Subject: Palletizing robot cell for small packing halls

Hello,

We supply end-of-line equipment to small food and household-goods plants. Their people still stack cartons by hand, and their backs pay for it. We want a collaborative palletizing robot cell to sell to them, about 300 a year.

It takes closed cartons from a conveyor and stacks them on two pallets of 1,200 × 1,000 mm, one standing on its left and one on its right. Cartons measure 450 × 300 to 600 × 400 mm, stand up to 400 mm high and weigh up to 20 kg. We need 8 a minute, two shifts a day, 250 days a year. Finished stacks reach 1.7 m above the floor, pallet included.

Floor space is what these halls lack. Between the pallets there is a strip 1.6 m long and 0.6 m wide for the pedestal with its leads and fittings. The cell must weigh no more than 420 kg, so that a small stacker can set it down on the concrete.

The halls offer 220 V, 50 Hz, single phase, 5 kW at most, and compressed air at 0.5 to 0.8 MPa, up to 450 l/min. There is cardboard dust and the odd splash, so the arm should meet IP54. There is no room for a fence, and people walk past. If mains or air fails, the carton must stay up.

Some customers own grippers with an ISO 9409-1-63-4-M6 face and will want to fit them. Their own fitters should be able to change a failed arm drive on site within a shift.

The complete cell should sell for about 45,000 euros. How and where it is made is up to you.

Regards,
Head of product, packaging equipment

# The design

## What one carton asks of the arm

- **Lift.** I allow 5 m/s² of acceleration: 20 × (9.81 + 5) = 296 N, so 300 N at the gripper.
- **Time.** Eight a minute leaves 7.5 s. A quarter turn at 100°/s (1.75 rad/s) and 3.5 rad/s² takes 1.57/1.75 + 1.75/3.5 = 1.4 s. Two turns leave 4.7 s for lifting, lowering and vacuum.
- **Life.** 8 × 60 × 16 × 250 = 1.9 million lifts a year, so vacuum and slewing loads count as fatigue loads.
- **Reach.** With the pallet centred on the base axis and 300 mm from the centre line, the farthest small carton lies √(375² + 1,150²) = 1,210 mm out. The tool axis runs 171 mm beside the arm's radial plane, which leaves 1,198 mm in that plane. Carrying a 400 mm carton over a full stack with 50 mm to spare puts the cup lips at 2,150 mm and the wrist, 467 mm higher, at 2,617 mm.

## An arm between two pallets

| Choice | Taken | Alternative, and why it loses |
|---|---|---|
| Machine | Jointed arm on a pedestal | A gantry must straddle both pallets: 0.6 + 2 × 1.0 = 2.6 m wide |
| Height | Fixed shoulder at 2,000 mm | A lifting column adds a drive, yet the fixed arm already reaches |
| Keeping cartons level | Motor at the wrist, five axes | Parallel rods save a motor but add open pinch points beside people |
| Pedestal | Column inside a 2 mm sheet cabinet | A load-bearing 6 mm box has 4.1 m² of plate: 193 kg, against 76 kg of column and 64 kg of skin |
| Joints | Bought gears and frameless motors in our own housings | Complete bought joints leave less room in the price |

The links are 910 and 980 mm. The farthest high place needs √(1,198² + 617²) = 1,348 mm of their 1,890 mm. For the flattest carton on an empty pallet 150 mm high, the wrist works 2,000 − 150 − 467 = 1,383 mm below the shoulder; the farthest such place takes √(1,198² + 1,383²) = 1,830 mm and leans the upper arm by 180 − 41 − 15 = 124° of its 125°, the nearest by about 121°. This needs pallets centred on the base axis, which stands at least 190 mm off the strip's middle; centred on the strip, they would ask about 131°. The buyer has to confirm their place.

## Five joints, three sizes

Rated torque is motor torque × ratio × 0.78.

| Joint | Needed, N m | Rated, N m | Gear peak, N m |
|---|---|---|---|
| Base | about 160 kg m² (estimate) × 3.5 rad/s² = 560 | 8.5 × 120 × 0.78 = 796 | 1,400 |
| Shoulder | about 940 to hold at full reach (estimate) | 8.5 × 160 × 0.78 = 1,061 | 1,530 |
| Elbow | about 500 to hold (estimate) | 4.3 × 160 × 0.78 = 537 | 840 |
| Wrist pitch | 20 × 5 × 0.667 + 10 × 5 × 0.35 = 84 | 1.4 × 120 × 0.78 = 131 | 215 |
| Tool turn | 1.1 kg m² × 20 rad/s² = 22 | 1.4 × 50 × 0.78 = 55 | 125 |

Base and shoulder share one housing design, and so do the two wrist joints. Slim-flange strain wave gears, 196, 164 and 102 mm across, keep the housings small; each brings its own crossed roller bearing. The large barrel is 210 mm across and has 6 mm of wall round the gear.

Each joint has a spring-applied brake on its rotor. At the shoulder it holds 10 × 160 = 1,600 N m before losses, against 940. Encoder rings on rotor and output let the drive detect a collision.

## Links and pedestal

The upper arm is a 130 × 5 mm tube: 940 N m over 59,100 mm³ gives 16 MPa nominal. The forearm is 110 × 3 mm: 500 N m over 26,300 mm³ gives 19 MPa. The tubes are bonded to turned ends in a jig, so sawn ends need no precision.

The column is a 250 × 250 × 10 mm section. Under 1.8 kN m, which is the shoulder's peak of 1,530 N m with some margin, it turns by about 0.0001 rad at its top, 0.2 mm at full reach. The head plate on it is a separate milled plate, bolted on over peel shims after welding, so weld distortion doesn't tilt the arm.

A riser 650 mm high stands between the head plate and the arm. When the arm points along the strip, its shoulder reaches 120 + 244 = 364 mm from the base axis, and the stacks begin at 300 mm. Straight on the head plate, the shoulder would stand at 1,350 mm and the air conduit's loop would hang down to 1,080 mm, so both would strike a 1.7 m stack. On the riser they pass at 1,865 and 1,730 mm. It is a 193.7 × 6.3 mm tube between two plates, whose faces are milled after welding. It turns by another 0.0003 rad, which makes 0.8 mm at full reach with the column. An ear on its upper plate holds the conduit.

## Holding cardboard

Forty-eight bellows cups cover 272 × 406 mm, inside the smallest carton. They sit on two extruded chambers, each with its own ejector and vacuum reading; a lift needs both. At −50 kPa I estimate a hold of 900 N, three times the need, to be tested on real board.

The vacuum valve is open without current. Non-return valves shut the chambers if the air fails, and a pressure switch has the carton set down.

## Made at 300 a year

| Pieces | Material | Process | What it asks of the shape |
|---|---|---|---|
| Housings, elbow, foot | A356, T6 | Sand cast, milled | Wide fillets, stock on the seats |
| Joint covers | A356 | Investment cast, milled | Thin walls; cooling grooves on the three larger ones |
| Output plates, bearing plates, motor cases, flanges | 6061-T6 | Turned, drilled | Round outlines |
| Rotor shafts; cable tubes | 42CrMo4; 16MnCr5 | Turned, hardened, ground | Clear lands for the seals |
| Link tubes | 6061-T6 | Sawn | Plain ends |
| Cabinet | DC01, 2 mm | Laser, brake, weld, powder coat | One thickness and bend radius |
| Column, riser and steel plates | S235 | Sawn or laser cut | Threads drilled from outside |
| Switchgear plate | DX51D, 4 mm | Laser, brake, tap | Two flanges |
| Vacuum chambers | 6063-T6 | Extruded, sawn, tapped | Constant section |
| Flange collars | EPDM | Moulded | Snap-on bead |

The price aim settles the castings: 600 large housings a year suit sand patterns better than die-casting tools. It also keeps the cabinet on laser and brake, without press tools.

Gears, motors, brakes, drives, bearings, seals, cups, ejectors and switchgear are bought.

## Leads through the arm, air outside

Power and bus leads pass through the hollow shafts and link tubes from drive to drive. Air runs in a 26 mm conduit in four holders along the arm, so a worn hose is changed without opening a joint. The price is turning range: with the conduit fitted, the controller holds base, wrist pitch and tool turn to about half a turn each way.

## Building and mending it

The pedestal is welded and painted, the head plate levelled, and the switchgear fitted in the open. The front cover and rear cabinet then slide on, and the riser is bolted down before the arm. The floor anchors stay reachable with only the middle panels off.

Each joint is built, run in and calibrated on the bench. On the first four, the output bolts lie captive inside; with the cover off, a long key reaches them through four holes beside the motor, and the joint turns to bring each bolt under a hole. The last joint's bolts go in from below, through the tool flange. The motor also draws out alone on four screws. Either job takes the brake's hold off the arm, so the cell must include a stand that carries the arm first; the stand's loads have to be worked out. The shoulder lies 2 m up, so the fitter needs a platform as well.

## Check against the brief

The model that follows has neither the scanners nor the arm stand; both hold up its release.

| Target | Verdict |
|---|---|
| 20 kg carton | Not shown: the elbow's rating leaves only 1 − 500 / 537 = 7% over an estimated holding load, and lifting at 5 m/s² asks about 940 × 14.81 / 9.81 = 1,419 of the shoulder gear's 1,530 N m. The arm has to be weighed and both sums redone; the vacuum hold is an estimate too, to be tested |
| 8 a minute | Missed without scanners; to be tested with them while people walk past, since anyone in their field stops the arm |
| Both pallets, 1.7 m stacks | To be tested: with pallets centred on the base axis the arm reaches, 1,830 of 1,890 mm at the lowest place with 125 − 124 = 1° of lean to spare, and the shoulder clears a full stack by 1,865 − 1,700 = 165 mm. The conduit's loop clears it by only 30 mm and has to be watched as the arm turns, as has the conduit above the riser's ear, which the upper arm passes closely at the lowest places on that side |
| Two shifts a day | To be tested, once the shoulder gear's mean load and the fatigue of castings and bonds are worked out |
| 1.6 × 0.6 m strip | Met for the pedestal: about 1.45 × 0.5 m with leads and air set |
| 420 kg | To be weighed: estimated at 382 to 412 kg, 32 kg of it the riser. The scanners come on top, with 420 − 412 = 8 kg left for them at worst, and the arm stand has to be carried in apart, if the buyer agrees. 650 mm more of the column's own section would add 48 kg instead, up to 428 kg |
| 220 V, 5 kW | To be tested: the motor supply's full 4.5 kW and 0.24 kW at 24 V would draw 4.74 / 0.9 = 5.3 kW at about 90% efficiency. The controller therefore caps the motor bus at 4.0 kW, which draws 4.24 / 0.9 = 4.7 kW and stays within 5 kW down to 85% efficiency; the draw has to be measured and the rate tested with it |
| Air, 450 l/min | Flow met: 2 × 200 = 400 l/min. Pressure open: at 0.5 MPa the ejectors' 0.45 and their tubes' 0.03 leave 0.02 MPa for filter and valves, whose losses have to be added up |
| IP54 | Lip seals, wipers and gaskets fitted; to be tested |
| No fence | Open: the scanners' fields depend on the stopping distance with 20 kg, which has to be measured first; then to be assessed on site |
| Carton stays up | Not shown: brakes hold the arm and valves the vacuum, but a mains failure can stop the compressor too, and board leaks. Leak-down time has to be tested, and an air reserve added if the carton drops |
| ISO 9409-1-63-4-M6 | Met: four M6 on a 63 mm circle, 40 mm recess, 6 mm dowel |
| Drive changed in a shift | Missed without the arm stand; to be tested with it |
| 45,000 euros | Not costed, which has to be done before release; served by shared joint sizes, our own joints, sand castings and bent sheet |

Two faults, two trade-offs and several open sums remain. The arm stand isn't designed yet, and without it a failed drive can't be changed safely on site. The high shoulder costs headroom: over a full stack the elbow passes at about 3.0 m, and the brief doesn't say how high the halls are, so each has to be measured before a sale. Without a floor scanner the tool keeps to 250 mm/s, so the full rate needs one. A quarter turn at 1,210 mm would take 1.57 × 1,210 / 250 = 7.6 s, so every cell must come with scanners; how many see round both stacks has to be worked out, the safety controller needs an input for each where it now has one, and they add to the price. The shoulder gear can carry 20 kg at full reach only part of the time: its mean load over a pallet, estimated at 630 N m, comes within a tenth of its nominal 690 and has to be worked out from the real cycle. A damaged link tube means bonding a new one in the jig.

design.py (build123d, millimetres) builds the pieces and their assembly, and ends with product, the parts list, where each made piece names the folder of its shop programs. Its other words: bodies: what moves as one, the first standing still; joins: how the copies of a body hold; joints: a tree, each at 0 in the pose drawn; stops: copies that meet at the end of a range; couples: gears, screws, belts and cables; cables: drawn only; order: each copy with the way it comes from, and how far; show: about six seconds of the product at work; stands: false if it is held, hung or bolted down; mounted: what a wall, door or bench holds; yearly: how many are made in a year; spec: the ratings, loads, sizes and flows of such a product; drives: what moves each axis; tools: tool points with their payload. Part 1 of 5:

FILE: design.py
"""Five-axis collaborative carton palletizer on a cabinet pedestal, with a 48-cup vacuum gripper."""

from functools import cache
from math import acos, cos, degrees, radians, sin, tan
from types import SimpleNamespace

from build123d import *


# ---------------------------------------------------------------- pose and links
BASE_TURN, SHOULDER_LEAN, FOREARM_DROP = -2, 29, 38.5  # from the cabinet's length, from upright, below level
UPPER_ARM, FOREARM = 910, 980
FLOOR = 10  # top of the base plate
ARM_X = 350  # J1 axis, behind the front wall

LEAD = 0.5  # lead-in chamfer of bores and spigots
EDGE_BREAK = 0.3  # comes off the cut edges that a hand meets; they are drawn square
PLAY = 0.04  # comes off a spigot that centres in a bore
FINE = 0.02  # comes off what centres a wave generator or an encoder ring
BOND = 0.1  # comes off a bonded or loose seat
TIGHT, SLIP = 0.02, 0.03  # a dowel's hole is reamed so much under in one piece and over in the other
JOURNAL_FIT = 0.01  # goes onto a journal under a bearing
BARB = 0.6  # catch of a spring clip or a rubber bead
CLEAR = {3: 3.4, 4: 4.5, 5: 5.5, 6: 6.6, 8: 9, 16: 17.5}
PITCH = {3: 0.5, 4: 0.7, 5: 0.8, 6: 1, 8: 1.25, 16: 2}
HEAD = {3: 5.5, 4: 7, 5: 8.5, 6: 10, 8: 13, 16: 24}
KEY = {3: 2.5, 4: 3, 5: 4, 6: 5, 8: 6, 16: 14}
SUNK_HEAD, SUNK_SEAT = 6.72, 7.2  # head of an M3 to ISO 10642, and its countersink


# ---------------------------------------------------------------- joints
class Size(SimpleNamespace):
    """The sizes of one size of joint. Its z starts at the output face and runs to the cover; its x runs out through the branch."""
    __hash__, __eq__ = object.__hash__, object.__eq__


SEAM_GAP, COVER_SLANT = 1, 12
GASKET_SHEET, GASKET = 1.2, 1  # NBR of 40 Shore A, free and squeezed
SPIGOT = 4  # pilot of every link face
GROOVES, BADGE_DEPTH = 6, 1.5
WIPER_W, SPLINE_PILOT, WEB_RIM, LIP_H, BOSS_H, CORE_STOCK, CAST_R = 4, 3, 2.5, 3, 20, 2.5, 3
WEB_PAD, BORE_SHORT = 2, 2.5  # the web thickens on both sides toward the branch, and the gear's bore stops short of its fillet
LEAD_HOLE, LEAD_BORE, LEAD_SLOT, LEAD_BUSH, LINER = 7, 4.9, 5, 3, 0.5  # each of a motor's three cores has a slot and a bush of its own
GEAR_PILOT_H, PLATE_FLANGE, HUB_SCREW = 3, 4, 6
PLATE_SCREW, GEAR_SCREW, PIN_PLAY = 10, 20, 0.5  # screws of the bearing plate and of the output plate, and play round the dowel that clocks the motor
SPLINE_PLAY = 0.2  # round the dowel in the circular spline; with the pilot's play it takes up the scatter of their distance, 0.12 each way
SNAP_T, SNAP_GROOVE, SNAP_W = 1.2, 1.3, 2  # snap rings of the locating bearing
STEADY_W, STEADY_SEAT, TUBE_CONE = 4, 9, (0.6, 2)  # bearing at the cable tube's top, and the cone that leads it and the seal on
STEADY_ROOM = 1  # over that bearing, which floats on the tube: the rotor is located by its rear bearing alone
POSTS, BOARD_T = (8, 10), 1.6  # standoffs under and over the encoder board
RING_H, RING_LIP, RING_GAP, RING_SCREW = 6, 1.2, 1.3, 5  # encoder rings stop 0.4 off their sensors, which are 0.9 high
POLE, TRACK_PITCH = 1.5, 3.6  # of the rings: width of a master pole, and from the master track in to the nonius track
PAD_SHEET, PAD = 3, 2.4  # gap pad between drive and cover, free and squeezed
FUSE_AT, FUSE = (0, -32), (11, 4, 16)
BRAKE_ANGLE, POST_ANGLE, RELAY_ANGLE = 0, 60, 325

# Shaft, brake, encoders and drive, shared by base, shoulder and elbow
HEAVY = Size(name="Arm", tube=30, tube_wall=1.5, steady=37, shaft_bore=32, shaft_end=44, flat=20.5, journal=45, bearing=58, bearing_w=7, groove=0.6, seal=56, seal_w=7, seat=50, collar=56,
             hub=40, tube_seal=40, tube_seal_w=5, brake=96, brake_h=22, brake_pcd=84, brake_screw=5, brake_length=25, ring=65, pole_pairs=64, board=104, board_bore=36, post_pcd=84,
             drive=112, drive_h=16, spreader_h=17, pad=(40, 28), pad_at=(6, 33), wire=5.5, bus=5)
# The same for the wrist
LIGHT = Size(name="Wrist", tube=15, tube_wall=1, steady=21, shaft_bore=17, shaft_end=24, flat=11.4, journal=25, bearing=37, bearing_w=7, groove=0.5, seal=35, seal_w=5, seat=28, collar=32,
             hub=25, tube_seal=24, tube_seal_w=5, brake=62, brake_h=18, brake_pcd=53, brake_screw=3, brake_length=20, ring=34, pole_pairs=32, board=68, board_bore=20, post_pcd=53,
             drive=72, drive_h=12, spreader_h=12.5, pad=(28, 18), pad_at=(4, 21), wire=2.8, bus=4)

# The housings take no gear with the wide general-purpose flange (214, 170 and 110 across). They take the slim-flange units that gear makers sell for cobot joints:
# the same gear sets, with the output bearing's rollers under the bolts of the circular spline. The base's bearing holds about 5000 N m of tilt at rest, and gets 1400.
LARGE = Size(name="Large", kit=HEAVY, r=104, swell=30, step=29, step_h=12, axis=108, face=120, top=244, seam=203, edge=9, blend=8, cap_angles=(42, 122), cap_screw=4, cap_length=25, out_length=55, web_length=45,
             groove_x=-22, groove_pitch=16, groove_w=9, groove_h=11, badge_x=-34, badge_r=86,
             wall=6, cap_wall=4, flange=20, pilot=160, play=0.1, pcd=184, bolts=24, screw=6, dowel=6,
             branch_wall=8, root=8, window=25, key_angle=22.5, key_hole=9, pin=24,
             ring=196, plate=8, hat=5, race=30, roller=10, roller_pcd=154, cup=127, spline=170, spline_h=25, spline_pcd=154, spline_bolts=12, spline_screw=8, gear_pilot=132,  # size 50 gear
             web=10, head_hole=14, motor_screw=5, motor_length=20, motor_angle=60, case=138, case_flange=7, case_floor=14, stator=127, stator_up=12, stack=40, winding=9, rotor=84, core=4.5)
MEDIUM = Size(name="Medium", kit=HEAVY, r=88, swell=28, step=14, step_h=11, axis=91, face=116, top=212, seam=174, edge=8, blend=8, cap_angles=(41, 143), cap_screw=4, cap_length=25, out_length=45, web_length=40,
              groove_x=-10, groove_pitch=12, groove_w=6.5, groove_h=9, badge_x=-21, badge_r=73,
              wall=5.5, cap_wall=4, flange=20, pilot=130, play=0.09, pcd=150, bolts=16, screw=6, dowel=6,
              branch_wall=7, root=8, window=20, key_angle=22.5, key_hole=8, pin=24,
              ring=164, plate=7, hat=4, race=25, roller=8, roller_pcd=124, cup=102, spline=135, spline_h=20, spline_pcd=122, spline_bolts=16, spline_screw=6, gear_pilot=105,  # size 40 gear
              web=9, head_hole=11, motor_screw=5, motor_length=18, motor_angle=45, case=110, case_flange=6, case_floor=11, stator=104, stator_up=10, stack=32, winding=7, rotor=74, core=3.8)
SMALL = Size(name="Small", kit=LIGHT, r=56, swell=16, step=18, step_h=8, axis=84, face=66, top=182, seam=149, edge=7, blend=5, cap_angles=(45, 125), cap_screw=3, cap_length=20, out_length=35, web_length=30,
             groove_x=None, badge_x=34, badge_r=43,
             wall=4.5, cap_wall=3, flange=13, pilot=76, play=PLAY, pcd=93, bolts=12, screw=4, dowel=4,
             branch_wall=5.5, root=2, window=10, key_angle=15, key_hole=6, pin=20,
             ring=102, plate=6, hat=3, race=18, roller=5, roller_pcd=78, cup=64, spline=85, spline_h=14, spline_pcd=77, spline_bolts=12, spline_screw=4, gear_pilot=66,  # size 25 gear
             web=7, head_hole=7.5, motor_screw=4, motor_length=16, motor_angle=60, case=68, case_flange=6, case_floor=11, stator=60, stator_up=12, stack=36, winding=6, rotor=38, core=2.8)

for s in (LARGE, MEDIUM, SMALL):
    s.barrel = s.r + 1
    s.bore = s.ring / 2 + 1
    s.web_bore, s.motor_flange = s.gear_pilot + 1, s.spline + 2
    s.race_z = s.plate + s.hat
    s.roller_z = s.race_z + 2 + 0.75 * s.roller
    s.spline_z = s.race_z + s.race + 4
    s.web_z = s.spline_z + s.spline_h
    s.case_z = s.web_z + s.web
    s.motor_z = s.case_z + PLATE_FLANGE
    s.stator_z = s.case_z + s.stator_up
    s.floor_z = s.stator_z + s.stack + 2 * s.winding + 2
    s.brake_z = s.floor_z + s.case_floor
    s.rotor_z = s.stator_z + s.winding
    s.front_z, s.rear_z = s.case_z + 3, s.brake_z - 1.5 - s.kit.bearing_w
    s.seal_top = s.case_z + 0.5
    s.brake_top = s.brake_z + s.kit.brake_h
    s.board_z = s.brake_top + POSTS[0]
    s.drive_z = s.board_z + BOARD_T + POSTS[1]
    s.shaft_z, s.shaft_top = s.spline_z - 6, s.board_z - RING_GAP - RING_LIP
    s.tube_z, s.tube_top = 2, s.board_z + BOARD_T + RING_GAP + RING_H
    s.tube_seal_top, s.hub_screw_z = s.shaft_z - 1.5, s.spline_z - 2.5
    s.lead_z = s.rotor_z - s.core / 2 - 0.2
    s.thread = 2 * s.screw + 1.5
    s.cap_spots = [(round((s.r - 2 * s.cap_screw) * cos(radians(a)) - s.swell * (a > 90), 1), round(side * (s.r - 2 * s.cap_screw) * sin(radians(a)), 1)) for a in s.cap_angles for side in (1, -1)]

# ---------------------------------------------------------------- links
FOOT_SIDE, FOOT_CORNER, FOOT_PLATE, FOOT_H, FOOT_BOLTS, FOOT_DRAFT = 216, 12, 38, 134, 176, 1.5
FOOT_WALL, FOOT_SEAT, FOOT_DOWEL, FOOT_DOWELS = 8, 35, 8, ((-99, -58), (99, 58))
PORT_W, PORT_H, PORT_Z, PORT_OUT, PORT_T = 94, 50, 38, 111, 3
PORT_WINDOW, PORT_SCREWS, TERMINAL_SCREWS = (64, 32), (80, 38), ((-16, -5), (16, 5))
GLAND_Z, GLAND_SEAT = 21, (29, 2.5)
ELBOW_AXIS, ELBOW_FACE, ELBOW_TAIL, ELBOW_EDGE, ELBOW_BLEND = 116, 97, 140, 14, 6
ELBOW_DOME = 5
UPPER = Size(d=130, wall=5, bands=(215, 711), holders=(60, 88))  # bands from the joint's axis, holders round the tube
FORE = Size(d=110, wall=3, bands=(180, 835), holders=(90, 90))
TUBE_LAP, TUBE_PIN, SPIGOT_WALL, FLANGE_SEAT, COLLAR_T, COLLAR_BEAD = 45, 6, 5, 5, 2.5, 3
GLUE_GAP, PIN_HOLE = 0.25, 6.6  # a side, and round a pin: they take up the drawn tubes' 0.15 and the saw's cut, since a jig lines the ends up
SHOULDER_CONE, ELBOW_CONE, FOREARM_CONE = (17, 30), (11, 21), (10, 38)  # height of the rim and of the whole cone
ADAPTER_H, ADAPTER_SEAT, ADAPTER_HOLE, ADAPTER_DOWEL = 10, 5.5, 4.3, 20
SOCKET, SOCKET_LAP, SLEEVE_RIM, SLEEVE_SCREWS, SLEEVE_SCREW_Z = 84, 34, 4, 8, 20  # the wrist plugs into a sleeve in the forearm's end
UPPER.length = UPPER_ARM - LARGE.face - MEDIUM.face - SHOULDER_CONE[1] - ELBOW_CONE[1]
FORE.length = FOREARM - ELBOW_FACE - SMALL.face - FOREARM_CONE[1] - ADAPTER_H - SLEEVE_RIM
BAND_W, BAND_T, CONDUIT, CONDUIT_LIFT = 24, 1, 26, 40

# ---------------------------------------------------------------- gripper
TOOL_STEPS = ((55, 16), (52, 31), (40, 49))  # radius and depth of the tool flange's steps
TOOL_BOLT, TOOL_BOLT_SEAT = 40, 23  # the flange's own bolts, sunk in its second step
TOOL_PCD, TOOL_RECESS, TOOL_RECESS_H, TOOL_DOWEL = 63, 40, 6, 6  # ISO 9409-1-63-4-M6
TOOL_FLOOR = 4  # over the recess; it shuts the last joint's cable tube against dust and water
STEM, STEM_WALL, STEM_H = 40, 4, 210
STEM_SEAT, STEM_LAP, STEM_BORE, STEM_PIN = 33, 40, 22, 6  # spigots in the tube's ends
STEM_TOP, STEM_TOP_H, TOOL_THREAD = 80, 12, 15
STEM_FOOT, STEM_FOOT_H, STEM_PCD, STEM_PILOT, ACCESS = 98, 10, 84, 30, 8
STRAPS, STRAP_W = (96, 153), 25  # above the gripper plate
PLATE_L, PLATE_W, PLATE_T, PLATE_BOLT_Y = 312, 140, 12, 52
CHAMBER_W, CHAMBER_H, CHAMBER_L, CHAMBER_CORNER, END_T = 138, 54, 400, 4, 6
CHAMBER_WALL, CHAMBER_FLOOR = 2.4, 6
CHAMBER_FLANK, SLOT_ROOT = 5.5, 1.5  # the vacuum bends the flanks at their lines, and the slots at their roots, with every carton
SLOT_X, SLOT_MOUTH, SLOT_W, SLOT_LIP, SLOT_H = 46, 6.5, 11, 2.5, 7
END_SCREWS, SIDE_LINES, FLANK_PAD = (124, 30), (20, 37), (24, 12, 1.5)
CUP, CUP_H, CUP_ACROSS, CUP_ALONG = 42, 58, 46, 52
G18, G18_PITCH = 9.728, 0.907  # G1/8 cup port
PORTED_T, SUCTION, EJECTOR_SCREWS, EJECTOR_THREAD, EJECTOR_RING = 10, 16, 64, 6.5, (20, 2)
CUP_SPOTS = [(CUP_ACROSS * i, CUP_ALONG * (k - 3.5)) for i in (-1, 0, 1) for k in range(8)]
END_SPOTS = [(i * END_SCREWS[0] / 2, k * END_SCREWS[1] / 2) for i in (-1, 1) for k in (-1, 1)]
SLOT_SPOTS = [(i * CHAMBER_W / 2 + j * SLOT_X, k * PLATE_BOLT_Y) for i in (-1, 1) for j in (-1, 1) for k in (-1, 1)]

# ---------------------------------------------------------------- cabinet (z from the top of the base plate)
SHEET, BEND_R, LIP, RETURN, PANEL_GAP = 2, 2, 27, 20, 0.5
LENGTH, WIDTH, HEIGHT, CORNER = 1255, 390, 1100, 22
SEAMS, SLOPE_X, SLOPE_Z = (225, 475), 975, 826
SIDE, BEND = WIDTH / 2, BEND_R + SHEET
HEAD_Z = HEIGHT - SHEET
DOOR = ((601, 42), (1203, 42), (1203, 817), (956, 1059), (601, 1059))
DOOR_GAP, DOOR_DEPTH = 2.5, 16
DOOR_FOAM, DOOR_SEAL, CAM_T, CAM_RAMP = (12, 5), 3.5, 3, (7, 2)  # foam strip free and squeezed, and the cam that squeezes it
FRAME_OUT, FRAME_IN, FOAM_OUT, WELD_GAP = 7, 16, 2, 0.2  # the frame and its foam, from the door's edge, and the gap of a corner that is welded
CAM_Z = DOOR_DEPTH + DOOR_SEAL + SHEET
HINGE_X, HINGE_Z, HINGE_H, HINGE_LEAF, HINGE_T, HINGE_SCREWS = DOOR[0][0] - DOOR_GAP / 2, (166, 857), 58, 28, 6, (18, 32)
LOCK_X, LOCK_Z, LOCK_THREAD = 1168, (137, 629), 20
LIP_SCREW_Y, FRONT_LIP_X, MIDDLE_LIP_X, REAR_LIP_X = SIDE + 14, (50, 200), (245, 455), (497, 850, 1215)
BACK_LIP_Y = (-60, 60)
TOP_SCREW_Y, LID_SCREW_X, MIDDLE_TOP_X, ROOF_SCREW_X, MIDDLE_TOP_Y = 128, 170, (265, 435), 496, 116
PORT_Y, SOCKET_Z, UNION_Z, INLET_Z, AIR_HOLE = 128, (128, 184, 240), (318, 378), 44, (-86, 436)
INLET_FLANGE, INLET_SCREWS = (40, 4), 30
AIR_SET_X, AIR_SET_Z, AIR_SET_PITCH, AIR_SET_SCREW_Z = -52, 436, 72, (385, 490)
LAMP_X, LAMP_Y = 800, 135
BOX_X, BOX_L, BOX_W, BOX_H, BOX_SCREWS, SWITCH_AT, SWITCH_HOLE = 80, 160, 200, 80, (172, 48), (26, 44), (62, 28)
BOX_VENT, BOX_VENT_AT = (88, 7), (42, 13.5)  # lifted clear of the bend
BOX_TOP_SCREW, BOX_TONGUE = (108, 72), (52, 90, 5)
BOX_FEET, BOX_HOLE, VALVE_SCREWS, BOX_GLAND = ((95, 75), (130, 75), (95, -75), (130, -75)), (52, 0), ((85, -30), (85, 30)), (120, 42)
GLAND_TAB, GLAND_SLOT = (52, 36), 42
COLUMN, COLUMN_WALL, COLUMN_FOOT, COLUMN_FOOT_T, CABLE_HOLE = 250, 10, (440, 340), 20, 120
ANCHORS, ANCHOR_LOBES = (170, 324), (230, 370)  # beside the column, right behind the middle panels
CAP, CAP_T, SHIM, HEAD_PCD, HEAD_SEAT = 270, 20, (45, 2), 190, 7.5
HEAD_X, HEAD_W, HEAD_T, GUSSET, GUSSET_Y = (150, 515), 280, 24, (85, 220, 10), 85
RISER_H, RISER_PLATES, RISER_TUBE, RISER_EAR = 650, (20, 24), (193.7, 6.3), (-150, 208)  # the ear's hole lies straight over the conduit's way out of the valve box
MOUNT_END, MOUNT_H, MOUNT_T, MOUNT_LIP, MOUNT_NOTCH = 1150, 800, 4, 30, (585, 30)
MOUNT_FLOOR_X, MOUNT_COLUMN_Z, MOUNT_WINDOW = (620, 870, 1120), (280, 520, 760), (540, 590, 30)
SCREEN, SCREEN_HOLE, SCREEN_UP, BUTTON_Y, BUTTON_UP = (270, 212), (258, 200), 235, (-70, 0, 70), 65  # on the slope
STOP_AT, ISOLATOR_AT, FAN_Z, FAN_HOLE, REAR_GLAND = (-110, 750), (110, 750), (200, 560), 125, (-80, 50)  # on the rear wall
KEY_RECESS, KEY_PLAY = (3.2, 12.9), 0.2  # IEC 60947-5-1 key recess of the isolator's hole, its width and its reach from the centre
MANIFOLD_Z, MANIFOLD_SCREWS = 560, 100
EARTH_X, EARTH_Z, EARTH_SCREWS, EARTH_BAR = 700, {-1: 75, 1: 95}, 68, (80, 10, 8)  # an earth bar on each side of the mounting plate
# Earth studs inside the panels: side, x, z and the way that the lug's lead leaves
EARTH_STUDS = {"Near door-1": (-1, 700, 110, -1), "Far door-1": (1, 700, 110, -1), "Middle panel-1": (-1, 360, 75, 1), "Middle panel-2": (1, 360, 75, 1), "Near wall-1": (-1, 505, 95, 1), "Front cover-1": (1, 120, 95, 1)}

# Switchgear on the mounting plate: x and z of the middle, width, height, depth
RAIL_L, UPPER_RAIL, LOWER_RAIL = (600, 200), (830, 700), (680, 150)
PLC, SUPPLY_24, SAFETY_RELAY, BREAKER = (620, 700, 130, 90, 75), (750, 700, 63, 125, 114), (840, 700, 45, 100, 115), (1080, 700, 36, 84, 70)
CONTROL_FUSES, BUS_FUSE = (800, 700, 18, 84, 70), (970, 470, 36, 70, 32)
CONTACTOR, CONTACTOR_X, TERMINALS = (45, 85, 92), (900, 970), (680, 150, 150, 56, 46)
CONTROLLER, SUPPLY_48, FILTER, RESISTOR = (720, 420, 220, 170, 70), (980, 190, 320, 178, 84), (1080, 480, 60, 130, 50), (895, 440, 80, 200, 40)
CUT_OUT_UP, CUT_OUT_H, CUT_OUT_STUD = 92, 14, 6  # thermal switch on the resistor's upper end, where it is hottest


def ear_spots(x, z, w, h, _):
    """Where the screws of a boxed unit stand: in ears above and below it."""
    return [(x + i * (w / 2 - 15), z + k * (h / 2 + 8)) for i in ((-1, 1) if w > 100 else (0,)) for k in (-1, 1)]


UNIT_SPOTS = [spot for unit in (CONTROLLER, SUPPLY_48, FILTER, RESISTOR, BUS_FUSE) for spot in ear_spots(*unit)]
UPPER_RAIL_SPOTS = [(UPPER_RAIL[0] + i * (RAIL_L[0] / 2 - 12), UPPER_RAIL[1]) for i in (-1, 1)]
LOWER_RAIL_SPOTS = [[(LOWER_RAIL[0] + i * (RAIL_L[1] / 2 - 12), LOWER_RAIL[1] + up) for i in (-1, 1)] for up in (0, 20)]
EARTH_SPOTS = [(EARTH_X + i * EARTH_SCREWS / 2, z) for z in EARTH_Z.values() for i in (-1, 1)]
MOUNT_TAPS = UNIT_SPOTS + UPPER_RAIL_SPOTS + LOWER_RAIL_SPOTS[0] + LOWER_RAIL_SPOTS[1] + EARTH_SPOTS
LIP_SPOTS = [(x, i * LIP_SCREW_Y) for x in FRONT_LIP_X + MIDDLE_LIP_X + REAR_LIP_X for i in (-1, 1)] + [(SIDE - LIP_SCREW_Y, 0)] + [(LENGTH + LIP_SCREW_Y - SIDE, y) for y in BACK_LIP_Y]
TOP_SPOTS = [(x, i * TOP_SCREW_Y) for x in (LID_SCREW_X, *MIDDLE_TOP_X, ROOF_SCREW_X) for i in (-1, 1)]
ANCHOR_SPOTS = [(ARM_X + i * ANCHORS[0] / 2, k * ANCHORS[1] / 2) for i in (-1, 1) for k in (-1, 1)]
FOOT_SPOTS = [(i * FOOT_BOLTS / 2, k * FOOT_BOLTS / 2) for i in (-1, 1) for k in (-1, 1)]
PORT_SPOTS = [(i * PORT_SCREWS[0] / 2, k * PORT_SCREWS[1] / 2) for i in (-1, 1) for k in (-1, 1)]
INLET_SPOTS = [(i * INLET_SCREWS / 2, k * INLET_SCREWS / 2) for i in (-1, 1) for k in (-1, 1)]
HEAD_SPOTS = [(ARM_X + i * HEAD_PCD / 2, k * HEAD_PCD / 2) for i, k in ((1, 0), (0, 1), (-1, 0), (0, -1))]
BOX_SPOTS = [(i * BOX_SCREWS[0] / 2, BOX_H / 2 + k * BOX_SCREWS[1] / 2) for i in (-1, 1) for k in (-1, 1)]


# ================================================================ helpers
def outline(points):
    """A sketch with straight sides; a third number rounds that corner."""
    face = Face(Wire.make_polygon([p[:2] for p in points]))
    for x, y, r in (p for p in points if len(p) == 3):
        face = face.fillet_2d(r, [face.vertices().sort_by_distance((x, y, 0))[0]])
    return face if face.normal_at().Z > 0 else -face


def section(points):
    """The sketch (radius, z) of a round piece."""
    return Plane.XZ * outline(points)


def ring_section(inside, outside, z0, z1):
    return section([(inside / 2, z0), (outside / 2, z0), (outside / 2, z1), (inside / 2, z1)])


def egg(radius, swell, z):
    """The outline of a joint's barrel, which swells on the side away from the branch."""
    with BuildSketch(Plane.XY.offset(z)) as sketch:
        with Locations((-swell / 2, 0)):
            SlotCenterToCenter(swell, 2 * radius)
    return sketch.sketch


def circle_of(pcd, count, first):
    return [(pcd / 2 * cos(radians(first + 360 * k / count)), pcd / 2 * sin(radians(first + 360 * k / count))) for k in range(count)]


def link_bolts(s):
    """Their friction alone carries three times the standing torque of arm and payload."""
    return circle_of(s.pcd, s.bolts, 180 / s.bolts)


def web_bolts(s):
    return circle_of(s.spline_pcd, s.spline_bolts, 180 / s.spline_bolts)


def motor_screws(s):
    """Between the web bolts, and clear of the leads."""
    return circle_of(s.spline_pcd, 2, s.motor_angle) + circle_of(s.spline_pcd, 2, -s.motor_angle)


def spline_pin(s):
    """Is pressed into the web of the bare housing, and only brings the bolt holes into line: the pilot centres the gear, and the web bolts' friction carries its torque."""
    return s.spline_pcd / 2, 0


def plate_screws(s):
    return circle_of(s.spline_pcd, 2, 90)


def gear_screws(s):
    return circle_of(s.pcd, 2, 0)


def key_holes(s):
    """Two opposite pairs in the web, beside the motor. The output bolts lie captive under the web, and the joint is turned to bring each under a hole."""
    return circle_of(s.pcd, 2, 90 - s.key_angle) + circle_of(s.pcd, 2, 90 + s.key_angle)


def from_below(spots, z):
    return [Plane((x, y, z), x_dir=(1, 0, 0), z_dir=(0, 0, -1)).location for x, y in spots]


def branch_plane(s):
    return Plane((s.face, 0, s.axis), x_dir=(0, 0, 1), z_dir=(1, 0, 0))


def seam_plane(s, lift=0):
    return Plane((0, 0, s.seam), x_dir=(cos(radians(COVER_SLANT)), 0, sin(radians(COVER_SLANT))), z_dir=(-sin(radians(COVER_SLANT)), 0, cos(radians(COVER_SLANT)))).offset(lift)


BASE = (Align.CENTER, Align.CENTER, Align.MIN)
HUNG = (Align.CENTER, Align.CENTER, Align.MAX)
OUTER = (Align.MIN, Align.CENTER, Align.MIN)


def bore(d, depth):
    """A plain hole down from each of the current locations."""
    Cylinder(d / 2, depth, align=HUNG, mode=Mode.SUBTRACT)


def drilled(d, depth, thread=0, length=0):
    """A blind hole with a drill's point down from each of the current locations; its first length may be a thread."""
    mouth = [(thread / 2, 0), (thread / 2, -length), (d / 2, -length)] if thread else [(d / 2, 0)]
    add(Solid.revolve(section([(0, 0), *mouth, (d / 2, -depth), (0, -depth - 0.3 * d)]), 360, Axis.Z), mode=Mode.SUBTRACT)


def tapped(d, length):
    drilled(d - PITCH[d], length + 2 * PITCH[d], d, length)


def countersunk(depth):
    """A hole for a countersunk M3 down from each of the current locations."""
    r = CLEAR[3] / 2
    add(Solid.revolve(section([(0, 0), (SUNK_SEAT / 2, 0), (r, r - SUNK_SEAT / 2), (r, -depth), (0, -depth)]), 360, Axis.Z), mode=Mode.SUBTRACT)


def link_face(s, plane, depth):
    """Pilot bore, bolt circle and dowel hole of the face on which a gear or a tube flange is bolted."""
    r = s.pilot / 2
    with Locations(plane):
        add(Solid.revolve(section([(0, 0), (r + LEAD, 0), (r, -LEAD), (r, -depth), (0, -depth)]), 360, Axis.Z), mode=Mode.SUBTRACT)
        with Locations(*link_bolts(s)):
            tapped(s.screw, s.thread)
        with Locations((0, s.pcd / 2)):
            drilled(s.dowel - TIGHT, s.dowel + 3)


def strip(points, t=SHEET, r=BEND_R):
    """The section of a bent sheet whose metal lies to the left of the points."""
    ways = [(Vector(b) - Vector(a)).normalized() for a, b in zip(points, points[1:])]
    near, far = [], []
    for p, a, b in zip(points, ways[:1] + ways, ways + ways[-1:]):
        left = Vector(-a.Y - b.Y, a.X + b.X) * (t / (1 + a.dot(b)))
        turn = a.cross(b).Z
        near.append((*p, r + t * (turn > 0)) if abs(turn) > 1e-6 else p)
        far.append((p[0] + left.X, p[1] + left.Y, r + t * (turn < 0)) if abs(turn) > 1e-6 else (p[0] + left.X, p[1] + left.Y))
    return outline(near + far[::-1])


def fold(start, end, along, toward, leg, t=SHEET, r=BEND_R):
    """A square flange whose outer corner runs from start to end: the sheet arrives along one way and leaves toward the other."""
    run = Vector(end) - Vector(start)
    extrude(Plane(start, along, Vector(along).cross(Vector(toward))) * strip([(-r - t - 1, 0), (0, 0), (0, leg)], t, r), amount=run.length, dir=run.normalized())


def grown(points, by):
    """The corners of a counter-clockwise outline, moved outward."""
    ways = [(Vector(b) - Vector(a)).normalized() for a, b in zip(points, (*points[1:], points[0]))]
    return [tuple(Vector(p) + Vector(a.Y + b.Y, -a.X - b.X) * (by / (1 + a.dot(b))))[:2] for p, a, b in zip(points, ways[-1:] + ways, ways)]


def pan_rim(points, y, toward, leg):
    """Flanges all round a counter-clockwise outline (x, z) whose outer face lies at y. Past the bends their ends meet, to be welded and ground shut."""
    outer, inner, flat = ([Vector(x, y, z) for x, z in grown(points, by)] for by in (0, -SHEET, -BEND))
    for k in range(len(points)):
        a, b = outer[k - 1], outer[k]
        way = (b - a).normalized()
        out = Vector(way.Z, 0, -way.X)
        fold(flat[k - 1] + out * BEND + way, flat[k] + out * BEND - way, out, (0, toward, 0), leg)
        start, end = (p + Vector(0, toward * BEND, 0) for p in (inner[k - 1] + way * WELD_GAP, inner[k] - way * WELD_GAP))
        extrude(Face(Wire.make_polygon([start, end, end + out * SHEET, start + out * SHEET])), amount=leg - BEND, dir=(0, toward, 0))


def hexagon(flats, z=0):
    return Plane.XY.offset(z) * outline(circle_of(flats / cos(radians(30)), 6, 0))


# ================================================================ joint housings and covers
@cache
def joint_skin(s):
    """The outside of a joint, from which its housing and its cover are cut. The neck runs out flush into the barrel, and the branch blends into both."""
    neck = s.step + s.step_h
    with BuildPart() as skin:
        extrude(egg(s.barrel, s.swell, s.step), amount=s.top - s.step)
        fillet(skin.edges().group_by(Axis.Z)[-1], s.edge)
        under = skin.faces().sort_by(Axis.Z)[0]
        chamfer(under.edges(), s.swell + 3, s.step_h, reference=under)
        with Locations((0, 0, -neck)):
            Cone(2 * s.r - s.barrel, s.barrel, 2 * neck, rotation=(0, 0, 180), align=BASE)
        with BuildSketch(branch_plane(s)):
            Circle(s.r)
        extrude(amount=-s.face)
        fillet(skin.edges(Select.NEW), s.blend)
    return skin.part


def seam_height(s, x):
    return s.seam + x * tan(radians(COVER_SLANT))


@cache
def bossed_room(s, wall):
    """The room inside a barrel where the bosses of the cover's screws run out to the wall."""
    with BuildSketch() as room:
        add(egg(s.barrel - wall, s.swell, 0))
        for spot, angle in zip(s.cap_spots, [side * a for a in s.cap_angles for side in (1, -1)]):
            with Locations(Pos(spot) * Rot(0, 0, angle) * Pos(10, 0)):
                SlotCenterToCenter(20, 2 * s.cap_screw + 5, mode=Mode.SUBTRACT)
        offset(amount=-CAST_R)
        offset(amount=CAST_R)
    return room.sketch


@cache
def branch_room(s):
    """Over and under the web, which runs into the branch's wall and flange with wide fillets."""
    under, over = s.web_z - SPLINE_PILOT - WEB_PAD, s.case_z + WEB_RIM + WEB_PAD
    with BuildPart() as room:
        with BuildSketch(branch_plane(s).offset(-s.flange)) as across:
            Circle(s.r - s.branch_wall)
            with Locations((under - s.axis, 0)):
                Rectangle(over - under, 2 * s.r, align=(Align.MIN, Align.CENTER), mode=Mode.SUBTRACT)
            fillet(across.vertices().filter_by_position(Axis.X, under - s.axis - 0.1, over - s.axis + 0.1), s.root + 1)
        extrude(amount=s.flange - s.face)
        fillet(room.edges().group_by(Axis.X)[-1], s.root)
    return room.part


@cache
def branch_mouth(s):
    """The flange is shut below the web, which so holds it from side to side; the leads pass a round-cornered window above the web's fillet."""
    r, floor, sill = s.pilot / 2 - CORE_STOCK, s.branch_wall - s.flange, s.case_z + WEB_RIM + WEB_PAD + s.root + 1 - s.axis
    with BuildPart() as mouth:
        revolve(section([(0, 0), (r, 0), (r, floor, CAST_R), (0, floor)]))
        with BuildSketch() as window:
            Circle(r - CAST_R - 1)
            with Locations((sill, 0)):
                Rectangle(s.pilot, s.pilot, align=(Align.MAX, Align.CENTER), mode=Mode.SUBTRACT)
            fillet(window.vertices().group_by(Axis.X)[0], s.window)
        extrude(amount=-s.flange - s.root)
    return branch_plane(s) * mouth.part


@cache
def housing_room(s):
    """The cored room of a housing: gear chamber, motor chamber and branch."""
    with BuildPart() as room:
        extrude(egg(s.bore - CORE_STOCK, s.swell, s.step + s.wall), amount=s.web_z - SPLINE_PILOT - s.step - s.wall)
        under = room.faces().sort_by(Axis.Z)[0]
        chamfer(under.edges(), s.swell + 3, s.step_h, reference=under)
        extrude(egg(s.barrel - s.wall - 0.5, s.swell, s.case_z + WEB_RIM), amount=s.top - s.case_z - WEB_RIM)
        fillet(room.edges().filter_by(Plane.XY).filter_by_position(Axis.Z, s.web_z - SPLINE_PILOT - 0.1, s.case_z + WEB_RIM + 0.1), CAST_R)
        split(bisect_by=seam_plane(s, -BOSS_H), keep=Keep.BOTTOM)
        extrude(Pos(0, 0, s.top) * bossed_room(s, s.wall + 0.5), amount=s.stator_z - s.top)
        add(branch_room(s))
        add(branch_mouth(s))
    return room.part


@cache
def make_housing(s):
    """Heat-treated to T6 before it is milled. Slewing bends the shoulder's with up to 560 N m each way, which is 25 MPa at the gear's seat and under 15 where the web meets the flange."""
    with BuildPart() as housing:
        add(joint_skin(s))
        split(bisect_by=seam_plane(s), keep=Keep.BOTTOM)
        split(bisect_by=Plane.XY.offset(SEAM_GAP))
        add(housing_room(s), mode=Mode.SUBTRACT)
        wiper, pilot, hole, seat, under = s.ring / 2 + 2.5, s.spline / 2, s.web_bore / 2, s.motor_flange / 2 + 1, s.web_z - SPLINE_PILOT
        revolve(section([(0, SEAM_GAP), (wiper + LEAD, SEAM_GAP), (wiper, SEAM_GAP + LEAD), (wiper, SEAM_GAP + WIPER_W), (s.bore, SEAM_GAP + WIPER_W), (s.bore, under - BORE_SHORT), (pilot + LEAD, under - BORE_SHORT), (pilot + LEAD, under),
                         (pilot, under + LEAD), (pilot, s.web_z), (hole, s.web_z), (hole, s.case_z), (seat, s.case_z), (seat, s.case_z + WEB_RIM + 1), (0, s.case_z + WEB_RIM + 1)]), mode=Mode.SUBTRACT)
        with Locations((0, 0, s.case_z)):
            with Locations(*web_bolts(s)):
                bore(CLEAR[s.spline_screw], s.web)
            with Locations(*motor_screws(s)):
                bore(s.motor_screw, s.web)
            with Locations(spline_pin(s)):
                bore(s.dowel - TIGHT, s.web)
        with Locations(*[(x, y, s.case_z + WEB_RIM + CAST_R) for x, y in key_holes(s)]):
            bore(s.key_hole, WEB_RIM + s.web + SPLINE_PILOT + 2 * CAST_R)
        link_face(s, branch_plane(s), SPIGOT + 0.5)
        with Locations(*[(x, y, seam_height(s, x) - 1) for x, y in s.cap_spots]):
            Cylinder(s.cap_screw / 2 + 1, 3, align=BASE, mode=Mode.SUBTRACT)
            tapped(s.cap_screw, 3 * s.cap_screw)
    return housing.part


def groove_places(s):
    return [s.groove_x + k * s.groove_pitch for k in range(GROOVES)] if s.groove_x else []


def screw_seats(s):
    """Where the heads of a cover's screws bear: equally far over the slanted seam."""
    return [(x, y, round(seam_height(s, x) + s.cap_length - 2.5 * s.cap_screw - 1, 1)) for x, y in s.cap_spots]


@cache
def cover_room(s):
    with BuildPart() as room:
        extrude(Pos(0, 0, s.top - s.cap_wall - BADGE_DEPTH) * bossed_room(s, s.cap_wall), amount=-s.top / 2)
        fillet(room.edges().group_by(Axis.Z)[-1], 2.5)
        if grooves := groove_places(s):
            with BuildSketch(Plane.XZ), Locations(((grooves[0] + grooves[-1]) / 2, s.top)):
                RectangleRounded(grooves[-1] - grooves[0] + s.groove_w + 2 * s.cap_wall, 2 * (s.groove_h + s.cap_wall), 3)
            extrude(amount=s.r, both=True, mode=Mode.SUBTRACT)
    return room.part


@cache
def cover_outside(s):
    with BuildPart() as cover:
        add(joint_skin(s))
        split(bisect_by=seam_plane(s, GASKET), keep=Keep.TOP)
        for x in groove_places(s):
            with BuildSketch(Plane.XZ), Locations((x, s.top)):
                RectangleRounded(s.groove_w, 2 * s.groove_h, 1.5)
            extrude(amount=2 * s.r, both=True, mode=Mode.SUBTRACT)
        with BuildSketch(Plane.XY.offset(s.top)):
            with Locations((-s.swell, 0)):
                Circle(s.badge_r)
            with Locations((s.badge_x, 0)):
                Rectangle(3 * s.r, 3 * s.r, align=(Align.MAX, Align.CENTER), mode=Mode.INTERSECT)
        extrude(amount=-BADGE_DEPTH, mode=Mode.SUBTRACT)
    return cover.part


@cache
def make_cover(s):
    with BuildPart() as cover:
        add(cover_outside(s))
        add(cover_room(s), mode=Mode.SUBTRACT)
        with Locations(*screw_seats(s)):
            Cylinder(HEAD[s.cap_screw] / 2 + 0.5, s.top, align=BASE, mode=Mode.SUBTRACT)
            bore(CLEAR[s.cap_screw], s.cap_length)
    return cover.part


@cache
def make_cover_gasket(s):
    """Lies on the slanted seam, so it is longer than the barrel's section."""
    stretch = 1 / cos(radians(COVER_SLANT))
    with BuildPart() as gasket:
        with BuildSketch():
            with Locations((-s.swell * stretch / 2, 0)):
                SlotCenterToCenter(s.swell * stretch + 2 * s.barrel * (stretch - 1), 2 * s.barrel - 1)
                SlotCenterToCenter(s.swell * stretch + 2 * s.barrel * (stretch - 1), 2 * (s.barrel - s.wall) - 1, mode=Mode.SUBTRACT)
            with Locations(*[(x * stretch, y) for x, y in s.cap_spots]):
                Circle(s.cap_screw + 2.5)
            offset(amount=2)
            offset(amount=-2)
            with Locations(*[(x * stretch, y) for x, y in s.cap_spots]):
                Circle(s.cap_screw / 2 + 0.75, mode=Mode.SUBTRACT)
        extrude(amount=GASKET_SHEET)
    return gasket.part


# ================================================================ inside a joint: made pieces
def output_plate_outline(s):
    k = s.kit
    rim, pilot, hat, hub, seat, hole = s.ring / 2, (s.pilot - s.play) / 2, (s.spline - s.play) / 2, k.hub / 2, k.tube / 2, k.tube / 2 - k.tube_wall + 0.1
    face, top = s.race_z - 1.5, s.race_z + 8
    return [(hole, 0), (pilot - 7, 0), (pilot - 5, -SPIGOT), (pilot - LEAD, -SPIGOT), (pilot, LEAD - SPIGOT), (pilot, 0), (rim - LEAD, 0), (rim, LEAD), (rim, s.plate), (hat, s.plate), (hat, face - LEAD),
            (hat - LEAD, face), (hub, face), (hub, top - LEAD), (hub - LEAD, top), (seat + LEAD, top), (seat, top - LEAD), (seat, s.tube_z), (hole, s.tube_z)]


@cache
def make_output_plate(s):
    """Closes the gear, centres it on the next link and carries the cable tube. Two sunk screws keep it on the gear while the joint is off its link."""
    with BuildPart() as plate:
        revolve(section(output_plate_outline(s)))
        with Locations((0, 0, s.plate)):
            with Locations(*link_bolts(s)):
                bore(CLEAR[s.screw], s.plate)
            with Locations((0, s.pcd / 2)):
                bore(s.dowel + SLIP, s.plate)
        with Locations(*from_below(gear_screws(s), 0)):
            countersunk(s.plate)
    return plate.part


@cache
def make_cable_tube(s):
    """Turns with the output, shields the leads from the rotor and carries the output encoder ring. It is ground all along, hardened under its seal, and runs in a bearing next to the ring."""
    r, hole = (s.kit.tube - FINE) / 2, s.kit.tube / 2 - s.kit.tube_wall
    with BuildPart() as tube:
        revolve(section([(hole, s.tube_z), (r - LEAD, s.tube_z), (r, s.tube_z + LEAD), (r, s.tube_top - TUBE_CONE[1]), (r - TUBE_CONE[0], s.tube_top), (hole, s.tube_top)]))
    return tube.part


def flange_holes(s, z, depth):
    """The motor's own screws, holes that clear the heads of the web bolts, and one for the gear's dowel, which lets the motor seat one way only."""
    with Locations((0, 0, z)):
        with Locations(*motor_screws(s)):
            bore(CLEAR[s.motor_screw], depth)
        with Locations(*web_bolts(s)):
            bore(s.head_hole, depth)
        with Locations(spline_pin(s)):
            bore(s.dowel + PIN_PLAY, depth)


def bearing_plate_outline(s):
    k = s.kit
    pilot, flange, spigot, hub, race, seal, hole = (s.gear_pilot - FINE) / 2, s.motor_flange / 2, (s.stator - PLAY) / 2, k.bearing / 2 + 4, k.bearing / 2, k.seal / 2, k.journal / 2 + 1
    foot, under, lip, top, spring = s.web_z - GEAR_PILOT_H + 0.5, s.web_z + 2, s.motor_z + LIP_H, s.front_z + k.bearing_w, s.front_z - 1
    return [(hole, s.seal_top), (seal, s.seal_top), (seal, under + LEAD), (seal + LEAD, under), (pilot - 6, under), (pilot - 4, foot), (pilot - LEAD, foot), (pilot, foot + LEAD), (pilot, s.case_z),
            (flange - LEAD, s.case_z), (flange, s.case_z + LEAD), (flange, s.motor_z), (spigot, s.motor_z), (spigot, lip - LEAD), (spigot - LEAD, lip), (hub, lip), (hub, top),
            (race + LEAD, top), (race, top - LEAD), (race, spring), (hole, spring)]


@cache
def make_bearing_plate(s):
    """Holds the shaft seal and the floating bearing, and is screwed to the case against the wave spring.
    It passes the web freely and pilots in the circular spline itself, so the rotor runs within 0.01 of the gear's axis."""
    with BuildPart() as plate:
        revolve(section(bearing_plate_outline(s)))
        flange_holes(s, s.motor_z, PLATE_FLANGE)
        with Locations(*from_below(plate_screws(s), s.case_z)):
            countersunk(PLATE_FLANGE)
    return plate.part


def motor_case_outline(s):
    k = s.kit
    seat, flange, wall, race, register = s.stator / 2, s.motor_flange / 2, s.case / 2, k.bearing / 2, (k.bearing + 6 - PLAY) / 2
    neck, shoulder = s.motor_z + s.case_flange, s.rear_z + k.bearing_w
    return [(seat + LEAD, s.motor_z), (flange - LEAD, s.motor_z), (flange, s.motor_z + LEAD), (flange, neck), (wall, neck), (wall, s.brake_z - LEAD), (wall - LEAD, s.brake_z),
            (register, s.brake_z), (register, s.brake_z + 2 - LEAD), (register - LEAD, s.brake_z + 2), (race - 2, s.brake_z + 2), (race - 2, shoulder), (race, shoulder),
            (race, s.floor_z + LEAD), (race + LEAD, s.floor_z), (seat - 1.5, s.floor_z), (seat - 1.5, s.rotor_z + s.stack), (seat, s.rotor_z + s.stack), (seat, s.motor_z + LEAD)]


def case_groove(s):
    """Diameter at the root, and both flanks."""
    return s.kit.bearing + 2 * s.kit.groove, s.rear_z - SNAP_T, s.rear_z - SNAP_T + SNAP_GROOVE


def lead_planes(s):
    """Where the three cores leave the case, between the web bolts. They come from the winding head that goes in last."""
    return [Plane((x, y, s.lead_z), x_dir=(0, 0, 1), z_dir=(x, y, 0)) for k in (-1, 0, 1) for x, y in circle_of(s.case, 1, 180 - k * 360 / s.spline_bolts)]


@cache
def make_motor_case(s):
    """Its rear bearing lies between a shoulder and a snap ring, and takes the gear's thrust both ways: up to 1000 N of the 5000 N that it bears at rest."""
    k = s.kit
    with BuildPart() as case:
        revolve(section(motor_case_outline(s)))
        revolve(ring_section(k.bearing - 1, *case_groove(s)), mode=Mode.SUBTRACT)
        flange_holes(s, s.motor_z + s.case_flange, s.case_flange)
        with Locations(*from_below(plate_screws(s), s.motor_z)):
            bore(3, s.case_flange)
        with Locations(*[(x, y, s.brake_z) for x, y in circle_of(k.brake_pcd, 3, BRAKE_ANGLE)]):
            bore(k.brake_screw, s.case_floor)
        with Locations(*lead_planes(s)):
            bore(LEAD_HOLE, (s.case - s.stator) / 2 + 4)
            Box(s.lead_z - s.motor_z, LEAD_SLOT, s.case / 2 + 10, align=(Align.MAX, Align.CENTER, Align.CENTER), mode=Mode.SUBTRACT)  # open to the mouth: the cores slide in with the stator
    return case.part


def rotor_shaft_outline(s, stock=0):
    k = s.kit
    nose, journal, end, seat, collar = (k.shaft_end - FINE) / 2 + stock, (k.journal + JOURNAL_FIT) / 2 + stock, (k.shaft_end - PLAY) / 2, (k.seat - BOND) / 2, k.collar / 2
    hole, steady, front, floor = k.shaft_bore / 2, (k.steady + PLAY) / 2, s.front_z + k.bearing_w, s.shaft_top - STEADY_SEAT
    return [(hole, s.shaft_z), (nose - LEAD - stock, s.shaft_z), (nose, s.shaft_z + LEAD + stock), (nose, s.web_z - 2), (journal, s.web_z), (journal, front), (seat, front), (seat, front + 2), (collar, front + 2), (collar, s.rotor_z),
            (seat, s.rotor_z), (seat, s.rear_z), (journal, s.rear_z), (journal, s.brake_z + 1 - stock), (end, s.brake_z + 1.5), (end, s.shaft_top - LEAD), (end - LEAD, s.shaft_top),
            (steady + LEAD, s.shaft_top), (steady, s.shaft_top - LEAD), (steady, floor), (steady - 1, floor), (steady - 1, floor - 1), (hole, floor - 1)]


def shaft_groove(s):
    top = s.rear_z + s.kit.bearing_w + SNAP_T
    return s.kit.journal - 2 * s.kit.groove, top - SNAP_GROOVE, top


def shaft_flats(s):
    """The flats that drive the wave generator and the brake disc; the disc floats 1 clear of the end of its flat."""
    return (s.shaft_z, s.web_z - 3), (s.brake_z + 2, s.shaft_top)


@cache
def make_rotor_shaft(s):
    """The seal's lip runs at 5 m/s, so its land is induction-hardened to 56 HRC and plunge-ground."""
    root, *flanks = shaft_groove(s)
    with BuildPart() as shaft:
        revolve(section(rotor_shaft_outline(s)))
        revolve(ring_section(root, s.kit.seat, *flanks), mode=Mode.SUBTRACT)
        for z0, z1 in shaft_flats(s):
            with Locations((s.kit.flat - PLAY, 0, z0)):
                Box(5, s.kit.shaft_end, z1 - z0, align=OUTER, mode=Mode.SUBTRACT)
    return shaft.part


def board_holes(k):
    return circle_of(k.post_pcd, 3, POST_ANGLE)


@cache
def make_encoder_board(k):
    """Reads the motor's ring below and the output's ring above, keeps the calibration of each, and switches and watches the brake."""
    with BuildPart() as board:
        with BuildSketch():
            Circle(k.board / 2)
            Circle(k.board_bore / 2, mode=Mode.SUBTRACT)
            with Locations(*board_holes(k)):
                Circle(1.6, mode=Mode.SUBTRACT)
        extrude(amount=BOARD_T)
    return board.part

# ================================================================ inside a joint: bought parts
def flatted_bore(k, z0, z1):
    with BuildSketch(Plane.XY.offset(z0)) as sketch:
        Circle(k.shaft_end / 2)
        with Locations((k.flat, 0)):
            Rectangle(10, k.shaft_end, align=(Align.MIN, Align.CENTER), mode=Mode.SUBTRACT)
    extrude(sketch.sketch, amount=z1 - z0, mode=Mode.SUBTRACT)


def raceway(s, gap):
    """The vee in which the crossed rollers run; rollers and gear teeth are left out."""
    r, v = s.roller_pcd / 2 + gap, 0.7 * s.roller
    return [(r, s.roller_z - v), (r + v, s.roller_z), (r, s.roller_z + v)]


@cache
def make_flexspline(s):
    top = s.web_z - GEAR_PILOT_H - 1
    with BuildPart() as hat:
        revolve(section([(s.spline / 2, s.plate), (s.ring / 2, s.plate), (s.ring / 2, s.race_z), (s.cup / 2, s.race_z), (s.cup / 2, top), (s.cup / 2 - 1, top), (s.cup / 2 - 1, s.race_z - 1), (s.spline / 2, s.race_z - 1)]))
        with Locations((0, 0, s.race_z)):
            with Locations(*link_bolts(s)):
                bore(CLEAR[s.screw], s.hat)
            with Locations(*gear_screws(s)):
                bore(CLEAR[3], s.hat)
    return hat.part


def ring_thread(s):
    return s.web_length - s.web - s.spline_h + 2


def gear_thread(s):
    return GEAR_SCREW - s.race_z + 2


@cache
def make_outer_ring(s, threaded=False):
    """The tool's is tapped, since its flange is bolted on from outside."""
    r, wide, top, step = s.roller_pcd / 2 + 0.04, s.spline / 2 + 0.5, s.race_z + s.race, s.spline_z - ring_thread(s) - 1
    with BuildPart() as ring:
        revolve(section([(r, step), (wide, step), (wide, top), (s.ring / 2, top), (s.ring / 2, s.race_z), (r, s.race_z), *raceway(s, 0.04)]))
        with Locations(*[(x, y, top) for x, y in link_bolts(s)]):
            bore(s.screw if threaded else CLEAR[s.screw], s.race)
        with Locations(*from_below(gear_screws(s), s.race_z)):
            bore(3, gear_thread(s))
    return ring.part


@cache
def make_inner_ring(s):
    r, hole, foot, step = s.roller_pcd / 2, s.cup / 2 + 1.5, s.race_z + 1.5, s.spline_z - ring_thread(s) - 0.5
    with BuildPart() as ring:
        revolve(section([(hole, s.spline_z), (hole, foot), (r, foot), *raceway(s, 0), (r, step), (s.spline / 2, step), (s.spline / 2, s.spline_z)]))
        with Locations(*[(x, y, s.spline_z) for x, y in web_bolts(s)]):
            bore(s.spline_screw, ring_thread(s))
    return ring.part


@cache
def make_circular_spline(s):
    r, teeth, pilot, floor = (s.spline - s.play) / 2, s.cup / 2 + 0.1, s.gear_pilot / 2, s.web_z - GEAR_PILOT_H
    with BuildPart() as spline:
        revolve(section([(teeth, s.spline_z), (r, s.spline_z), (r, s.web_z - LEAD), (r - LEAD, s.web_z), (pilot + 0.3, s.web_z), (pilot, s.web_z - 0.3), (pilot, floor), (teeth, floor)]))
        with Locations((0, 0, s.web_z)):
            with Locations(*web_bolts(s)):
                bore(CLEAR[s.spline_screw], s.spline_h)
            with Locations(spline_pin(s)):
                CounterSinkHole((s.dowel + SPLINE_PLAY) / 2, s.dowel / 2 + LEAD, s.dowel + 1, 90)
    return spline.part


def hub_radius(k):
    return k.shaft_end / 2 + HUB_SCREW


@cache
def make_wave_generator(s):
    """Is fixed on the rotor shaft at the bench, against its end, by the flat, a set screw and retaining compound, and goes into the gear with the motor."""
    k = s.kit
    hub, rim, hole, nose, foot, top = hub_radius(k), s.cup / 2 - 1.1, k.tube / 2 + 1, s.tube_seal_top - k.tube_seal_w, s.spline_z + 2, s.web_z - GEAR_PILOT_H - 1
    with BuildPart() as wave:
        revolve(section([(k.tube_seal / 2 + LEAD, nose), (hub, nose), (hub, foot + 2), (0.8 * rim, foot + 2), (0.8 * rim, foot), (rim - 1, foot), (rim, foot + 1), (rim, top), (0.8 * rim, top), (0.8 * rim, top - 2),
                         (hub, top - 2), (hub, top), (hole, top), (hole, s.tube_seal_top), (k.tube_seal / 2, s.tube_seal_top), (k.tube_seal / 2, nose + LEAD)]))
        flatted_bore(k, s.shaft_z, top)
        chamfer(wave.faces().filter_by(Plane.XY).group_by(Axis.Z)[-1].sort_by(lambda face: face.bounding_box().size.X)[0].inner_wires()[0].edges(), LEAD)
        with Locations(Plane((hub, 0, s.hub_screw_z), z_dir=(1, 0, 0))):
            bore(4, hub - k.flat)
    return wave.part


@cache
def make_lip_seal(shaft, outside, width):
    """Its back lies at z = 0; the open side and the lip hang down, toward the gear's grease."""
    a, b = shaft / 2, outside / 2
    with BuildPart() as seal:
        revolve(section([(a + 0.8, 0), (b, 0), (b, -width), (b - 1, -width), (b - 1, -1.2), (a + 1.6, -1.2), (a + 1.2, 0.5 - width), (a, 0.5 - width), (a, 1.5 - width)]))
    return seal.part


@cache
def make_tube_liner(s):
    """Lines the cable tube and the output plate; its collar keeps the leads off the tube's edge."""
    r, collar = s.kit.tube / 2 - s.kit.tube_wall, s.kit.tube / 2 - 0.3
    with BuildPart() as liner:
        revolve(section([(r - LINER, -LEAD), (r, -LEAD), (r, s.tube_top), (collar, s.tube_top), (collar, s.tube_top + LINER), (r, s.tube_top + LINER), (r - LINER, s.tube_top)]))
    return liner.part


@cache
def make_lead_bush():
    with BuildPart() as bush:
        revolve(section([(LEAD_BORE / 2, 1.5), (LEAD_HOLE / 2 + 1, 1.5), (LEAD_HOLE / 2 + 1, 0), (LEAD_HOLE / 2 + 0.15, 0), (LEAD_HOLE / 2 + 0.15, -LEAD_BUSH), (LEAD_BORE / 2, -LEAD_BUSH)]))
    return bush.part


@cache
def make_wiper(s):
    a, b = s.ring / 2, s.ring / 2 + 2.5
    with BuildPart() as wiper:
        revolve(section([(a + 1, SEAM_GAP), (b, SEAM_GAP), (b, SEAM_GAP + WIPER_W), (a + 1, SEAM_GAP + WIPER_W), (a, SEAM_GAP + 2.5), (a, SEAM_GAP + 1.5)]))
    return wiper.part


def ball_track(hole, outside, w, gap):
    """Where the two rings of a ball bearing meet; the balls go with the inner one."""
    section_h = (outside - hole) / 2
    r, v = hole / 2 + 0.4 * section_h + gap, 0.2 * section_h
    return [(r, w / 2 - v), (r + v, w / 2), (r, w / 2 + v)]


@cache
def make_bearing_inner(hole, outside, w):
    track = ball_track(hole, outside, w, 0)
    with BuildPart() as ring:
        revolve(section([(hole / 2, 0), (track[0][0], 0), *track, (track[0][0], w), (hole / 2, w)]))
    return ring.part


@cache
def make_bearing_outer(hole, outside, w):
    track, land = ball_track(hole, outside, w, 0.03), outside / 2 - (outside - hole) / 6
    with BuildPart() as ring:
        revolve(section([(track[0][0], 0.3), (land, 0.3), (land, 0), (outside / 2, 0), (outside / 2, w), (land, w), (land, w - 0.3), (track[0][0], w - 0.3), *track[::-1]]))
    return ring.part


@cache
def make_snap_ring(hole):
    with BuildPart() as ring:
        revolve(ring_section(hole, hole + 2 * SNAP_W, 0, SNAP_T), revolution_arc=340)
    return ring.part


@cache
def make_wave_spring(k):
    """3 high when free, pressed to 1 under the front bearing. It holds the rotor against the rear bearing's shoulder, so thrust can only widen the encoder's gap. Its waves are left out."""
    with BuildPart() as spring:
        revolve(ring_section(k.bearing - 5, k.bearing - 0.5, 0, 1))
    return spring.part


@cache
def make_stator(s):
    a, b, z0, z1 = s.rotor / 2 + 0.6, (s.stator - BOND) / 2, s.rotor_z, s.rotor_z + s.stack
    with BuildPart() as stator:
        revolve(section([(a, z0), (a + 1.5, z0), (a + 1.5, z0 - s.winding, 2), (b - 3, z0 - s.winding, 2), (b - 3, z0), (b, z0),
                         (b, z1), (b - 3, z1), (b - 3, z1 + s.winding, 2), (a + 1.5, z1 + s.winding, 2), (a + 1.5, z1), (a, z1)]))
    return stator.part


@cache
def make_rotor(s):
    with BuildPart() as rotor:
        revolve(ring_section(s.kit.seat, s.rotor, s.rotor_z, s.rotor_z + s.stack))
    return rotor.part


@cache
def make_brake(k):
    hub, disc = k.shaft_end / 2 + 5, k.brake_pcd / 2 - k.brake_screw
    with BuildPart() as brake:
        revolve(section([(k.bearing / 2 + 3, 0), (k.brake / 2, 0), (k.brake / 2, k.brake_h), (k.shaft_end / 2 + 1, k.brake_h), (k.shaft_end / 2 + 1, 14), (hub, 14), (hub, 9.1), (disc, 9.1), (disc, 4.9), (hub, 4.9), (hub, 2.3), (k.bearing / 2 + 3, 2.3)]))
        with Locations((0, 0, k.brake_h)):
            with Locations(*circle_of(k.brake_pcd, 3, BRAKE_ANGLE)):
                bore(HEAD[k.brake_screw] + 1, k.brake_screw)
                bore(CLEAR[k.brake_screw], k.brake_h)
            with Locations(*board_holes(k)):
                bore(3, 7)
    return brake.part


@cache
def make_brake_disc(k):
    hub, disc = k.shaft_end / 2 + 4, k.brake_pcd / 2 - k.brake_screw - 1
    with BuildPart() as rotor:
        revolve(section([(k.shaft_bore / 2, 3), (hub, 3), (hub, 5), (disc, 5), (disc, 9), (hub, 9), (hub, 13), (k.shaft_bore / 2, 13)]))
        flatted_bore(k, 3, 13)
    return rotor.part


MOTOR_RING_SCREW_Z, OUTPUT_RING_SCREW_Z = (RING_LIP - RING_H) / 2, 2.5


@cache
def make_motor_ring(k):
    """A cap on the shaft's end, which is z = 0: its face reaches in over the shaft and carries both tracks."""
    hole = k.tube / 2 + 2.25
    with BuildPart() as ring:
        revolve(section([(hole, 0), (k.shaft_end / 2, 0), (k.shaft_end / 2, RING_LIP - RING_H), (k.ring / 2, RING_LIP - RING_H), (k.ring / 2, RING_LIP), (hole, RING_LIP)]))
        with Locations(Plane((k.ring / 2, 0, MOTOR_RING_SCREW_Z), z_dir=(1, 0, 0))):
            bore(3, (k.ring - k.shaft_end) / 2 + 1)
    return ring.part


@cache
def make_output_ring(k):
    """Its tracks face down from z = 0, and rest on a plastic shim of 0.4 over their sensor while its screw is tightened. Its collar guides it, and ends clear of the cable tube's bearing."""
    hole, collar, foot = k.tube / 2, k.tube / 2 + 1.1, STEADY_W + STEADY_ROOM - STEADY_SEAT - RING_LIP - 2 * RING_GAP - BOARD_T
    with BuildPart() as ring:
        revolve(section([(hole, foot), (collar, foot), (collar, 0), (k.ring / 2, 0), (k.ring / 2, RING_H), (hole, RING_H)]))
        with Locations(Plane((k.ring / 2, 0, OUTPUT_RING_SCREW_Z), z_dir=(1, 0, 0))):
            bore(3, k.ring / 2)
    return ring.part


@cache
def make_standoff(height):
    with BuildPart() as post:
        extrude(hexagon(5), amount=height)
        Cylinder(1.5, 6, align=HUNG)
        with Locations((0, 0, height)):
            bore(3, 6)
    return post.part


def plug_faces(k):
    """Radius of the drive's inward and outward sockets, and their height above its underside."""
    return k.tube / 2 + k.bus * 2 + 2, k.drive / 2 - 4, k.drive_h - k.bus
